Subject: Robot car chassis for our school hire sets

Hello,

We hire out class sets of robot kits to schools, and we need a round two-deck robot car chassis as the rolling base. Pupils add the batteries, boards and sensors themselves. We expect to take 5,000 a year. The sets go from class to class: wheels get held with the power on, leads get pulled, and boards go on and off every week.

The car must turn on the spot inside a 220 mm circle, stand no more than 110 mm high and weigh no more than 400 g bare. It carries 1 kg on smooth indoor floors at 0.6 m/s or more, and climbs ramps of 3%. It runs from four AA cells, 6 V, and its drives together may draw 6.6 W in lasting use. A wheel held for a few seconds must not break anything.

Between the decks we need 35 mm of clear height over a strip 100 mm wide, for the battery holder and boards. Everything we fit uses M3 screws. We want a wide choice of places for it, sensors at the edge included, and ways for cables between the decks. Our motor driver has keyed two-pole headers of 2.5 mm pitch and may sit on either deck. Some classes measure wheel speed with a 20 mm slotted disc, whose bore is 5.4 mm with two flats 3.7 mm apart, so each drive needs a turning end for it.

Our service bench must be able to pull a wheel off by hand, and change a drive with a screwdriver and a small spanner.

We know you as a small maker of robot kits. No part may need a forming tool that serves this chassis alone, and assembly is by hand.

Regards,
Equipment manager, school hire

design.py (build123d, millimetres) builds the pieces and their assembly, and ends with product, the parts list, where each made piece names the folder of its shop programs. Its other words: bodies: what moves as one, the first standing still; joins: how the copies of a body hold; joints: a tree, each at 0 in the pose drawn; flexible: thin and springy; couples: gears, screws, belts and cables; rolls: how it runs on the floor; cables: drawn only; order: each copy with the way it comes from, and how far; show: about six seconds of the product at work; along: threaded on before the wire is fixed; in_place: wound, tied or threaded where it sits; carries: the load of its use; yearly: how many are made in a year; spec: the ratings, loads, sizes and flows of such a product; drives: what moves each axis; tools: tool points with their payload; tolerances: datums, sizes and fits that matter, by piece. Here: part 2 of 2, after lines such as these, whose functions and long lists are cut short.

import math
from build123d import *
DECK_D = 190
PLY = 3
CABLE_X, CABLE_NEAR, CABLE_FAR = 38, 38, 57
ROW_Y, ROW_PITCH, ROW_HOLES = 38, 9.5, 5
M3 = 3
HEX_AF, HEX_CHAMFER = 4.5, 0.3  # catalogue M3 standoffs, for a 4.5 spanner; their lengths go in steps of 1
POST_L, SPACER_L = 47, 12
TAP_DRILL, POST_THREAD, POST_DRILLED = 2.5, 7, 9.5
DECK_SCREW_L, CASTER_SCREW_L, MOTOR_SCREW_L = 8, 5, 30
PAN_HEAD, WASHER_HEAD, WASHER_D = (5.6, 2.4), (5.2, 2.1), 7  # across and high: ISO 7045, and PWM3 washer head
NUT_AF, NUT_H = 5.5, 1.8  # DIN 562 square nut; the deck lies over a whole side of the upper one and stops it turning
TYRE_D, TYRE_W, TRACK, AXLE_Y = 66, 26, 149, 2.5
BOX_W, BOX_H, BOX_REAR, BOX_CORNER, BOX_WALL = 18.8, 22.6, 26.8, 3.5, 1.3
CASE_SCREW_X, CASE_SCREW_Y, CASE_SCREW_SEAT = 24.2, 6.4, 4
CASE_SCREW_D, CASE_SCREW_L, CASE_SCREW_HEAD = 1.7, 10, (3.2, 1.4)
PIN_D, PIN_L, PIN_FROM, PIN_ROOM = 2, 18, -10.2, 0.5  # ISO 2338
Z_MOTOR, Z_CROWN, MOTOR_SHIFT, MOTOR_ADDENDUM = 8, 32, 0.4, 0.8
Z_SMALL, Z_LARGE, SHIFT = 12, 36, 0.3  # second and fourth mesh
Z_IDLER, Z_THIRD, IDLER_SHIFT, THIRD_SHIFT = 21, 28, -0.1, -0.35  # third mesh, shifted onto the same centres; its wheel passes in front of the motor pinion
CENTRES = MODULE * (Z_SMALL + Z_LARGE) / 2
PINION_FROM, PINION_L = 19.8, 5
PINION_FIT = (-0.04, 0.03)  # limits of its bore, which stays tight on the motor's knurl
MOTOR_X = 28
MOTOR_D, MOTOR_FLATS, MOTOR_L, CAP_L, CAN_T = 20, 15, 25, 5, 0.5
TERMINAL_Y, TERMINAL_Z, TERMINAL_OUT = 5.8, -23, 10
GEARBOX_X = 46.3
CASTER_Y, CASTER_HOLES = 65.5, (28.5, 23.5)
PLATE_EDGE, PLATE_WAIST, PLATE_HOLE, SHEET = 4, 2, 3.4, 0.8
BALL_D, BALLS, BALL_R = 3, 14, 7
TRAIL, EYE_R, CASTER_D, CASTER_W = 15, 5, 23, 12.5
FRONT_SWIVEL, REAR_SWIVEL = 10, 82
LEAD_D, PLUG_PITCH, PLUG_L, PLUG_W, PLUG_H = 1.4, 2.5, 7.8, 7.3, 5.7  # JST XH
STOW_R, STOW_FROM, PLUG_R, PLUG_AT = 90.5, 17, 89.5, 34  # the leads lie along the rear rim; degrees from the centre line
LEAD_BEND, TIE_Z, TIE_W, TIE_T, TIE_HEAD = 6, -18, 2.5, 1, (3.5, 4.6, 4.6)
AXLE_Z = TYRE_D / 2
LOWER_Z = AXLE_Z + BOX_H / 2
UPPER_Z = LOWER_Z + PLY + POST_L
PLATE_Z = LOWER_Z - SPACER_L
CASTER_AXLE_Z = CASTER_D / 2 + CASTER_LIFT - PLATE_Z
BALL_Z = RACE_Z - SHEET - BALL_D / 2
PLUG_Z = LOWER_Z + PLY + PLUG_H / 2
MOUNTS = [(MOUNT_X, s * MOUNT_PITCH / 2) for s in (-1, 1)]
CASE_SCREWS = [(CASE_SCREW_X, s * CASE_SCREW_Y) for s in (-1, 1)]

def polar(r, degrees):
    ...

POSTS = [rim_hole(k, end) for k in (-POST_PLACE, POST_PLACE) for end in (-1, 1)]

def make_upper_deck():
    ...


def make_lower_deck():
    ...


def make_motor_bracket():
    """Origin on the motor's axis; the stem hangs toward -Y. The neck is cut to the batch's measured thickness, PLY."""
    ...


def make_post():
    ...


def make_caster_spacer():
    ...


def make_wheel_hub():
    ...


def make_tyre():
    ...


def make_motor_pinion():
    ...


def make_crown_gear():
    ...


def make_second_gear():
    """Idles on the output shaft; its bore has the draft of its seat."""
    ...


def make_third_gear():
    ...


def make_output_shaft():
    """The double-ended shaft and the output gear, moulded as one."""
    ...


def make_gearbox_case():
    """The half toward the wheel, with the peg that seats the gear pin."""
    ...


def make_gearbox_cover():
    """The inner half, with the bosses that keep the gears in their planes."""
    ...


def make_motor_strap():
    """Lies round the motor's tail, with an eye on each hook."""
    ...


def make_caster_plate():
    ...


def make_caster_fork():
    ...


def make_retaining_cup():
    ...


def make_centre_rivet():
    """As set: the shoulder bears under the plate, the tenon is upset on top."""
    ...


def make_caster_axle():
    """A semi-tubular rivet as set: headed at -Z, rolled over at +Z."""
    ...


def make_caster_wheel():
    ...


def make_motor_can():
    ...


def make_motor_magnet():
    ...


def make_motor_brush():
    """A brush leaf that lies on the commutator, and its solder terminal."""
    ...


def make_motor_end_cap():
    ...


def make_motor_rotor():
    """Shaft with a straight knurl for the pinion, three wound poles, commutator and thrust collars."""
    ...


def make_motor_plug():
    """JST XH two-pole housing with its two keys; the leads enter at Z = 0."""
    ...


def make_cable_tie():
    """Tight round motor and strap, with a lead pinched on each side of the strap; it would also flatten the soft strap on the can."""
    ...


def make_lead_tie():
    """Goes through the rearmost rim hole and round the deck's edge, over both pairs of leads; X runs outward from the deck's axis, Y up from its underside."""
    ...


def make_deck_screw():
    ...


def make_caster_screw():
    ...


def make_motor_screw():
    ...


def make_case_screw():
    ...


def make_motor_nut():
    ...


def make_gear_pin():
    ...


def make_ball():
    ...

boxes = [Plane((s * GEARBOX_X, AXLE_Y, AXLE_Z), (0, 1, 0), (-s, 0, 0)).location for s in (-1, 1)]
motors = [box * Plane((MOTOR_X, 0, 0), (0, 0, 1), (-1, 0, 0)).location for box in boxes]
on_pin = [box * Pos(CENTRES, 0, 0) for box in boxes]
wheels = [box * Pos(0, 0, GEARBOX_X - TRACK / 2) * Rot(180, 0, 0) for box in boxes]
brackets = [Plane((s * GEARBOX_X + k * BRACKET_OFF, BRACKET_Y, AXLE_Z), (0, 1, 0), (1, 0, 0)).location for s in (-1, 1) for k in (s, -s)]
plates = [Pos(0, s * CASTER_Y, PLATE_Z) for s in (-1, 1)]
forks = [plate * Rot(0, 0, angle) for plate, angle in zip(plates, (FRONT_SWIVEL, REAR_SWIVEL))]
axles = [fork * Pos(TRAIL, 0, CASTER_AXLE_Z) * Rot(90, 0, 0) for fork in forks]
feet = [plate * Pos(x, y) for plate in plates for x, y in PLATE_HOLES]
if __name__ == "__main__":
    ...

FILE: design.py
    # Each plug lies on the rear of the lower deck, across from its motor
    plugs = [Rot(0, 0, s * PLUG_AT) * Plane((0, PLUG_R, PLUG_Z), (0, s, 0), (-s, 0, 0)).location for s in (-1, 1)]
    flip = Rot(180, 0, 0)

    upper_deck, lower_deck, bracket, post, spacer = make_upper_deck(), make_lower_deck(), make_motor_bracket(), make_post(), make_caster_spacer()
    hub, tyre, case, cover, strap = make_wheel_hub(), make_tyre(), make_gearbox_case(), make_gearbox_cover(), make_motor_strap()
    pinion, crown, second, third, shaft = make_motor_pinion(), make_crown_gear(), make_second_gear(), make_third_gear(), make_output_shaft()
    plate, fork, cup, rivet, axle, roller = make_caster_plate(), make_caster_fork(), make_retaining_cup(), make_centre_rivet(), make_caster_axle(), make_caster_wheel()
    can, magnet, brush, end_cap, rotor, plug = make_motor_can(), make_motor_magnet(), make_motor_brush(), make_motor_end_cap(), make_motor_rotor(), make_motor_plug()
    deck_screw, caster_screw, motor_screw, case_screw = make_deck_screw(), make_caster_screw(), make_motor_screw(), make_case_screw()
    nut, gear_pin, ball, tie, lead_tie = make_motor_nut(), make_gear_pin(), make_ball(), make_cable_tie(), make_lead_tie()

    assembly = Compound(children=[
        Pos(0, 0, LOWER_Z) * lower_deck,  # Lower deck-1
        Pos(0, 0, UPPER_Z) * upper_deck,  # Upper deck-1
        *[Pos(x, y, LOWER_Z + PLY) * Rot(0, 0, 30) * post for x, y in POSTS],  # Post
        *[Pos(x, y, LOWER_Z) * flip * deck_screw for x, y in POSTS],  # Deck screw
        *[Pos(x, y, UPPER_Z + PLY) * deck_screw for x, y in POSTS],  # Deck screw
        *[at * Pos(0, 0, SPACER_L + PLY) * deck_screw for at in feet],  # Deck screw
        *[at * bracket for at in brackets],  # Motor bracket
        *[box * Pos(x, y, -BOX_W / 2 - PLY) * flip * motor_screw for box in boxes for x, y in MOUNTS],  # Motor screw
        *[box * Pos(x, y, BOX_W / 2 + PLY) * nut for box in boxes for x, y in MOUNTS],  # Motor nut
        *[box * case for box in boxes],  # Gearbox case
        *[box * cover for box in boxes],  # Gearbox cover
        *[box * Pos(x, y, -CASE_SCREW_SEAT) * flip * case_screw for box in boxes for x, y in CASE_SCREWS],  # Case screw
        *[at * Pos(0, 0, PIN_FROM) * gear_pin for at in on_pin],  # Gear pin
        *[box * shaft for box in boxes],  # Output shaft
        *[at * third for at in on_pin],  # Third gear
        *[box * second for box in boxes],  # Second gear
        *[at * crown for at in on_pin],  # Crown gear
        *[at * Pos(0, 0, MOTOR_X - PINION_FROM - PINION_L) * pinion for at in motors],  # Motor pinion
        *[at * can for at in motors],  # Motor can
        *[at * end_cap for at in motors],  # Motor end cap
        *[at * Rot(0, 0, turn) * magnet for at in motors for turn in (0, 180)],  # Motor magnet
        *[at * way * brush for at in motors for way in (Pos(), flip * Pos(0, 0, -2 * TERMINAL_Z))],  # Motor brush
        *[at * rotor for at in motors],  # Motor rotor
        *[box * strap for box in boxes],  # Motor strap
        *[at * Pos(0, 0, TIE_Z) * tie for at in motors],  # Cable tie
        *[at * plug for at in plugs],  # Motor plug
        Plane.YZ.location * Pos(0, LOWER_Z) * lead_tie,  # Lead tie-1
        *[at * hub for at in wheels],  # Wheel hub
        *[at * tyre for at in wheels],  # Tyre
        *[at * Rot(0, 0, 30) * spacer for at in feet],  # Caster spacer
        *[at * Pos(0, 0, -SHEET) * flip * caster_screw for at in feet],  # Caster screw
        *[at * plate for at in plates],  # Caster plate
        *[at * Pos(*polar(BALL_R, 360 * k / BALLS), BALL_Z) * ball for at in plates for k in range(BALLS)],  # Ball
        *[at * fork for at in forks],  # Caster fork
        *[at * cup for at in plates],  # Retaining cup
        *[at * rivet for at in plates],  # Centre rivet
        *[at * axle for at in axles],  # Caster axle
        *[at * roller for at in axles],  # Caster wheel
    ])


# ================================================================ Product

SIDES = (("left", 1, -1), ("right", 2, 1))  # name, copy number, side in x
ENDS = (("front", 1, -1, FRONT_SWIVEL), ("rear", 2, 1, REAR_SWIVEL))
MOTOR = "brushed DC motor 130 with knurled shaft end, 3 to 6 V, 1.5 A stalled"
YELLOW, WHITE, ZINC = "#e6c619 plastic", "#f1efe6 plastic", "zinc steel"


def made(folder, material, finish, **more):
    return {"folder": folder, "material": material, "finish": finish, **more}


def copies(piece, first, count):
    return [f"{piece}-{k}" for k in range(first, first + count)]


def tapped(z0, z1, male=False):
    return {"male": male, "d": M3, "pitch": 0.5, "from": [0, 0, z0], "to": [0, 0, z1]}


def washer_head(length, grams):
    return {"bought": f"pan washer head screw M3x{length}, cross recess, type PWM", "material": "steel", "finish": "nickel", "grams": grams, "threads": [tapped(0, -length, True)]}


def standoff(length, grams, *threads):
    return {"bought": f"hexagon standoff M3x{length}, {HEX_AF} across flats, female at both ends", "material": "brass", "finish": "brass", "grams": grams, "threads": list(threads)}


def gear_motor_steps(n, s):
    """Built aside, the case lying open side up; pin, shaft and teeth get a grease that plastics bear."""
    top = [-s, 0, 0]
    motor = [f"Motor can-{n}", f"Motor end cap-{n}", f"Motor rotor-{n}", *copies("Motor magnet", 2 * n - 1, 2), *copies("Motor brush", 2 * n - 1, 2)]
    return [
        {"put": [f"Gearbox case-{n}"]},
        *[{"put": [f"{piece}-{n}"], "from": top, "travel": 40} for piece in ("Gear pin", "Output shaft", "Third gear", "Second gear")],
        {"group": f"motor {n}", "steps": [{"put": motor}, {"put": [f"Motor pinion-{n}"], "from": [0, -1, 0], "travel": 10}]},
        {"put": [f"@motor {n}"], "from": top, "travel": 30},
        {"put": [f"Crown gear-{n}"], "from": top, "travel": 25},
        {"put": [f"Gearbox cover-{n}"], "from": top, "travel": 25},
        {"put": copies("Case screw", 2 * n - 1, 2), "from": [s, 0, 0], "travel": 20},
        {"put": [f"Motor strap-{n}"], "from": [0, 1, 0], "travel": 30},
        {"put": [f"Cable tie-{n}"], "in_place": "tied"},
    ]


def caster_steps(n, angle):
    """Built aside, the plate lying on its back; race and cup are packed with grease. With the fork swung away, each screw can be reached again later."""
    below = [0, 0, -1]
    across = [*polar(1, angle + 90), 0]
    return [
        {"put": [f"Caster plate-{n}"]},
        {"put": copies("Caster screw", 4 * n - 3, 4), "from": below, "travel": 10},
        {"put": copies("Caster spacer", 4 * n - 3, 4), "from": [0, 0, 1], "travel": 10},
        *[{"put": copies("Ball", BALLS * (n - 1) + 1, BALLS)[k::2], "from": below, "travel": 10} for k in (0, 1)],
        *[{"put": [f"{piece}-{n}"], "from": below, "travel": 30} for piece in ("Caster fork", "Retaining cup", "Centre rivet")],
        {"put": [f"Caster wheel-{n}"], "from": below, "travel": 30},
        {"put": [f"Caster axle-{n}"], "from": across, "travel": 25},
    ]


def lead(s, up, colour):
    """The red lead is 150 long, the black 165: from a motor terminal forward under the cable tie, back and up through the rear cable hole, then along the rear rim to its plug."""
    x, z = GEARBOX_X - (MOTOR_FLATS + LEAD_D) / 2, AXLE_Z + up * TERMINAL_Y
    terminal, held = AXLE_Y + MOTOR_X - TERMINAL_Z, AXLE_Y + MOTOR_X - TIE_Z - TIE_W / 2
    beside = CABLE_X - 3 - up * LEAD_D / 2
    over = LOWER_Z + PLY + LEAD_D / 2 + LEAD_D * (s > 0)  # the right pair lies on the left one

    def on_rim(r, degrees, height):
        (y, x), (dx, dy) = polar(r, degrees), polar(1, -degrees)
        return [x, y, height], [-dx, -dy, 0]

    way = [([x, terminal, z], [0, -1, 0]), ([x, held, z], [0, -1, 0]), ([x - LEAD_BEND, held - LEAD_BEND, z + up], [-1, 0, 0]), ([x - 2 * LEAD_BEND, held, z + up], [0, 1, 0]),
           ([beside, CABLE_FAR + 2.5, LOWER_Z + PLY / 2], [0, 1, 1]), ([beside, CABLE_FAR + 11, over + 0.8], [0, 1, 0]),
           *[on_rim(STOW_R - up * LEAD_D / 2, degrees, over) for degrees in (STOW_FROM, 0, -STOW_FROM)], on_rim(PLUG_R - up * PLUG_PITCH / 2, -PLUG_AT, PLUG_Z)]
    return {"d": LEAD_D, "finish": colour, "through": [["frame", [s * at[0], *at[1:]], [s * to[0], *to[1:]]] for at, to in way]}


bodies, joints, couples, drives = {"frame": ["Lower deck-1"]}, [], [], []
for side, n, s in SIDES:
    train = [  # body, its copies, the y of its axis
        (f"{side} wheel", [f"Output shaft-{n}", f"Wheel hub-{n}", f"Tyre-{n}"], AXLE_Y),
        (f"{side} third gear", [f"Third gear-{n}"], AXLE_Y + CENTRES),
        (f"{side} second gear", [f"Second gear-{n}"], AXLE_Y),
        (f"{side} crown gear", [f"Crown gear-{n}"], AXLE_Y + CENTRES),
        (f"{side} rotor", [f"Motor pinion-{n}", f"Motor rotor-{n}"], AXLE_Y + MOTOR_X),
    ]
    for name, members, y in train:
        bodies[name] = members
        joints.append({"name": name, "type": "hinge", "on": "frame", "moves": name, "at": [s * GEARBOX_X, y, AXLE_Z], "axis": [0, 1, 0] if "rotor" in name else [1, 0, 0]})
    ratios = (-Z_LARGE / Z_SMALL, -Z_THIRD / Z_IDLER, -Z_LARGE / Z_SMALL, s * Z_CROWN / Z_MOTOR)
    for slow, fast, ratio in zip(train, train[1:], ratios):
        couples.append({"follows": fast[0], "drive": slow[0], "ratio": ratio, "between": [fast[1][0], slow[1][0]]})
    # At 6 V the wheel turns 245 rpm free (0.22 A) and stalls at the peak, 0.8 kgf cm (1.5 A, for seconds only); the teeth bear twice that.
    # The lasting torque is set by the winding's heat: 0.55 A, 1.2 W, 180 rpm. The speed, 200 rpm, holds up to 0.014 N m; the payload asks 0.01 on a level floor.
    drives.append({"joint": f"{side} wheel", "by": [f"Motor can-{n}", f"Motor rotor-{n}"], "rated": 0.02, "peak": 0.078, "speed": 1200, "brake": False})
for end, n, s, angle in ENDS:
    bodies[f"{end} fork"] = [f"Caster fork-{n}", f"Caster axle-{n}"]
    bodies[f"{end} caster wheel"] = [f"Caster wheel-{n}"]
    x, y = polar(TRAIL, angle)
    joints.append({"name": f"{end} swivel", "type": "hinge", "on": "frame", "moves": f"{end} fork", "at": [0, s * CASTER_Y, PLATE_Z + BALL_Z], "axis": [0, 0, 1]})
    joints.append({"name": f"{end} caster wheel", "type": "hinge", "on": f"{end} fork", "moves": f"{end} caster wheel",
                   "at": [x, s * CASTER_Y + y, PLATE_Z + CASTER_AXLE_Z], "axis": [*polar(1, angle - 90), 0]})

product = {
    "name": "Round two-deck wheeled robot car chassis",
    "yearly": 5000,
    "pieces": {
        "Lower deck": made("lower_deck", "plywood", "#ecdfbe plywood"),
        "Upper deck": made("upper_deck", "plywood", "#ecdfbe plywood"),
        "Motor bracket": made("motor_bracket", "plywood", "#ecdfbe plywood"),
        "Post": standoff(POST_L, 6, tapped(0, POST_THREAD), tapped(POST_L, POST_L - POST_THREAD)),
        "Caster spacer": standoff(SPACER_L, 1.1, tapped(0, SPACER_L)),
        "Wheel hub": made("wheel_hub", "ABS", YELLOW),
        "Tyre": made("tyre", "rubber NR", "black rubber"),
        "Gearbox case": made("gearbox_case", "ABS", YELLOW),
        "Gearbox cover": made("gearbox_cover", "ABS", YELLOW),
        "Motor pinion": made("motor_pinion", "acetal (POM)", WHITE),
        "Crown gear": made("crown_gear", "acetal (POM)", WHITE),
        "Second gear": made("second_gear", "acetal (POM)", WHITE),
        "Third gear": made("third_gear", "acetal (POM)", WHITE),
        "Output shaft": made("output_shaft", "acetal (POM)", WHITE),
        "Motor strap": made("motor_strap", "silicone", "clear", flexible=True),
        "Caster plate": made("caster_plate", "steel DC01", ZINC),
        "Caster fork": made("caster_fork", "steel DC01", ZINC),
        "Retaining cup": made("retaining_cup", "steel DC01", ZINC),
        "Centre rivet": made("centre_rivet", "cold-heading steel C10C", ZINC, set=True),
        "Caster axle": made("caster_axle", "cold-heading steel C10C", ZINC, set=True),
        "Caster wheel": made("caster_wheel", "PP", "white plastic"),
        "Motor can": {"bought": MOTOR, "material": "steel", "finish": ZINC, "grams": 5},
        "Motor magnet": {"bought": MOTOR, "material": "ferrite", "finish": "dark grey paint", "grams": 1.8},
        "Motor end cap": {"bought": MOTOR, "material": "PA6", "finish": "black plastic", "grams": 0.9},
        "Motor brush": {"bought": MOTOR, "material": "phosphor bronze", "finish": "copper"},
        "Motor rotor": {"bought": MOTOR, "material": "steel", "finish": "steel", "grams": 6.5},
        "Motor plug": {"bought": "JST XH 2-pole power connector, 6 V 3 A, on a 22 AWG supply lead", "material": "PA6", "finish": "white plastic", "grams": 0.4},
        "Cable tie": {"bought": f"cable tie {TIE_W} x 100, cut off at its head", "material": "PA6", "finish": "white plastic", "grams": 0.25, "flexible": True},
        "Lead tie": {"bought": f"cable tie {TIE_W} x 100, cut off at its head", "material": "PA6", "finish": "white plastic", "grams": 0.15, "flexible": True},
        "Gear pin": {"bought": f"ISO2338 {PIN_D}x{PIN_L}"},
        "Ball": {"bought": f"BALL {BALL_D}"},
        "Deck screw": washer_head(DECK_SCREW_L, 0.8),
        "Caster screw": {"bought": f"ISO7045 M3x{CASTER_SCREW_L}"},
        "Motor screw": washer_head(MOTOR_SCREW_L, 1.7),
        "Motor nut": {"bought": "square nut M3, DIN 562", "material": "steel", "finish": ZINC, "grams": 0.35, "threads": [tapped(0, NUT_H)]},
        "Case screw": {"bought": f"TAPPING {CASE_SCREW_D}x{CASE_SCREW_L}"},
    },
    "bodies": bodies,
    "joins": [[f"{a}-{n}", f"{b}-{n}", how] for n in (1, 2) for a, b, how in (
        ("Wheel hub", "Output shaft", "press"), ("Tyre", "Wheel hub", "press"), ("Motor pinion", "Motor rotor", "press"),
        ("Motor strap", "Gearbox case", "snap"), ("Motor strap", "Gearbox cover", "snap"), ("Cable tie", "Motor can", "tie"),
        ("Centre rivet", "Caster plate", "stake"), ("Caster axle", "Caster fork", "stake"))] + [["Lead tie-1", "Lower deck-1", "tie"]],
    "tolerances": {"Motor pinion": {"features": [{"at": [0, 0, PINION_L / 2], "size": list(PINION_FIT)}]}},
    "joints": joints,
    "couples": couples,
    "drives": drives,
    "rolls": {"along": [0, -1, 0], "wheels": [[f"{side} wheel", f"Tyre-{n}"] for side, n, s in SIDES] + [[f"{end} caster wheel", f"Caster wheel-{n}"] for end, n, s, angle in ENDS]},
    "tools": [{"on": "Upper deck-1", "at": [0, ROW_Y - 10, UPPER_Z + PLY], "payload_kg": 1}],
    "carries": [{"on": ["Upper deck-1"], "newtons": 10}],
    # The chassis is bare: supply, switch, driver and controller are the buyer's, and the cables end at the two plugs.
    # With the lead tie cut, each plug reaches 110 beyond its cable hole: to the driver's header on either deck.
    # Motor rail: 6 V from the buyer's four AA cells through a fuse and an on-off switch, 1.1 A at the rated torque, 3 A with both motors stalled.
    # Left motor: channel A of the buyer's reversing driver (0.22 A free, 1.5 A peak), red and black 22 AWG leads to Motor plug-1.
    # Right motor: channel B, red and black 22 AWG leads to Motor plug-2. There is no brake, encoder, sensor or fan.
    "cables": [lead(s, up, colour) for side, n, s in SIDES for up, colour in ((1, "red plastic"), (-1, "black plastic"))],
    # The M3 screws clamp wood and shake: each thread gets a drop of a thread lock that ABS bears
    "order": [
        {"put": ["Lower deck-1"]},
        *[step for side, n, s in SIDES for step in (
            {"group": f"{side} gear motor", "steps": gear_motor_steps(n, s)},
            {"put": [f"Motor bracket-{2 * n}"], "from": [0, 0, 1], "travel": 35},
            {"put": [f"@{side} gear motor"], "from": [0, 0, -1], "travel": 30},
            {"put": [f"Motor bracket-{2 * n - 1}"], "from": [s, 0, 0], "travel": 35},
            {"put": copies("Motor screw", 2 * n - 1, 2), "from": [s, 0, 0], "travel": 35},
            {"put": copies("Motor nut", 2 * n - 1, 2), "from": [-s, 0, 0], "travel": 8})],  # the upper nut slides in along the deck and needs no spanner
        *[step for end, n, s, angle in ENDS for step in (
            {"group": f"{end} caster", "steps": caster_steps(n, angle)},
            {"put": [f"@{end} caster"], "from": [0, 0, -1], "travel": 30},
            {"put": copies("Deck screw", 4 * n + 5, 4), "from": [0, 0, 1], "travel": 12})],
        {"put": copies("Motor plug", 1, 2), "from": [0, 0, 1], "travel": 15},  # each is passed up through its cable hole and laid down
        {"put": ["Lead tie-1"], "in_place": "tied"},
        {"put": copies("Post", 1, 4), "from": [0, 0, 1], "travel": 10},
        {"put": copies("Deck screw", 1, 4), "from": [0, 0, -1], "travel": 12},
        *[step for side, n, s in SIDES for step in (
            {"group": f"{side} drive wheel", "steps": [{"put": [f"Wheel hub-{n}"]}, {"put": [f"Tyre-{n}"], "from": [s, 0, 0], "travel": 30}]},
            {"put": [f"@{side} drive wheel"], "from": [s, 0, 0], "travel": 40})],
        {"put": ["Upper deck-1"], "from": [0, 0, 1], "travel": 20},
        {"put": copies("Deck screw", 5, 4), "from": [0, 0, 1], "travel": 12},
    ],
    "show": [
        {"move": {"front swivel": 90 - FRONT_SWIVEL, "rear swivel": 90 - REAR_SWIVEL}, "seconds": 0.8},
        {"move": {"roll": 300}, "seconds": 2.2},
        {"move": {"front swivel": 270 - FRONT_SWIVEL, "rear swivel": 270 - REAR_SWIVEL}, "seconds": 0.8},
        {"move": {"roll": 0}, "seconds": 2.2},
    ],
    "spec": {"grams": 310, "size": [DECK_D, DECK_D, round(UPPER_Z + PLY + WASHER_HEAD[1])], "volts": 6, "watts": 6.6},
}
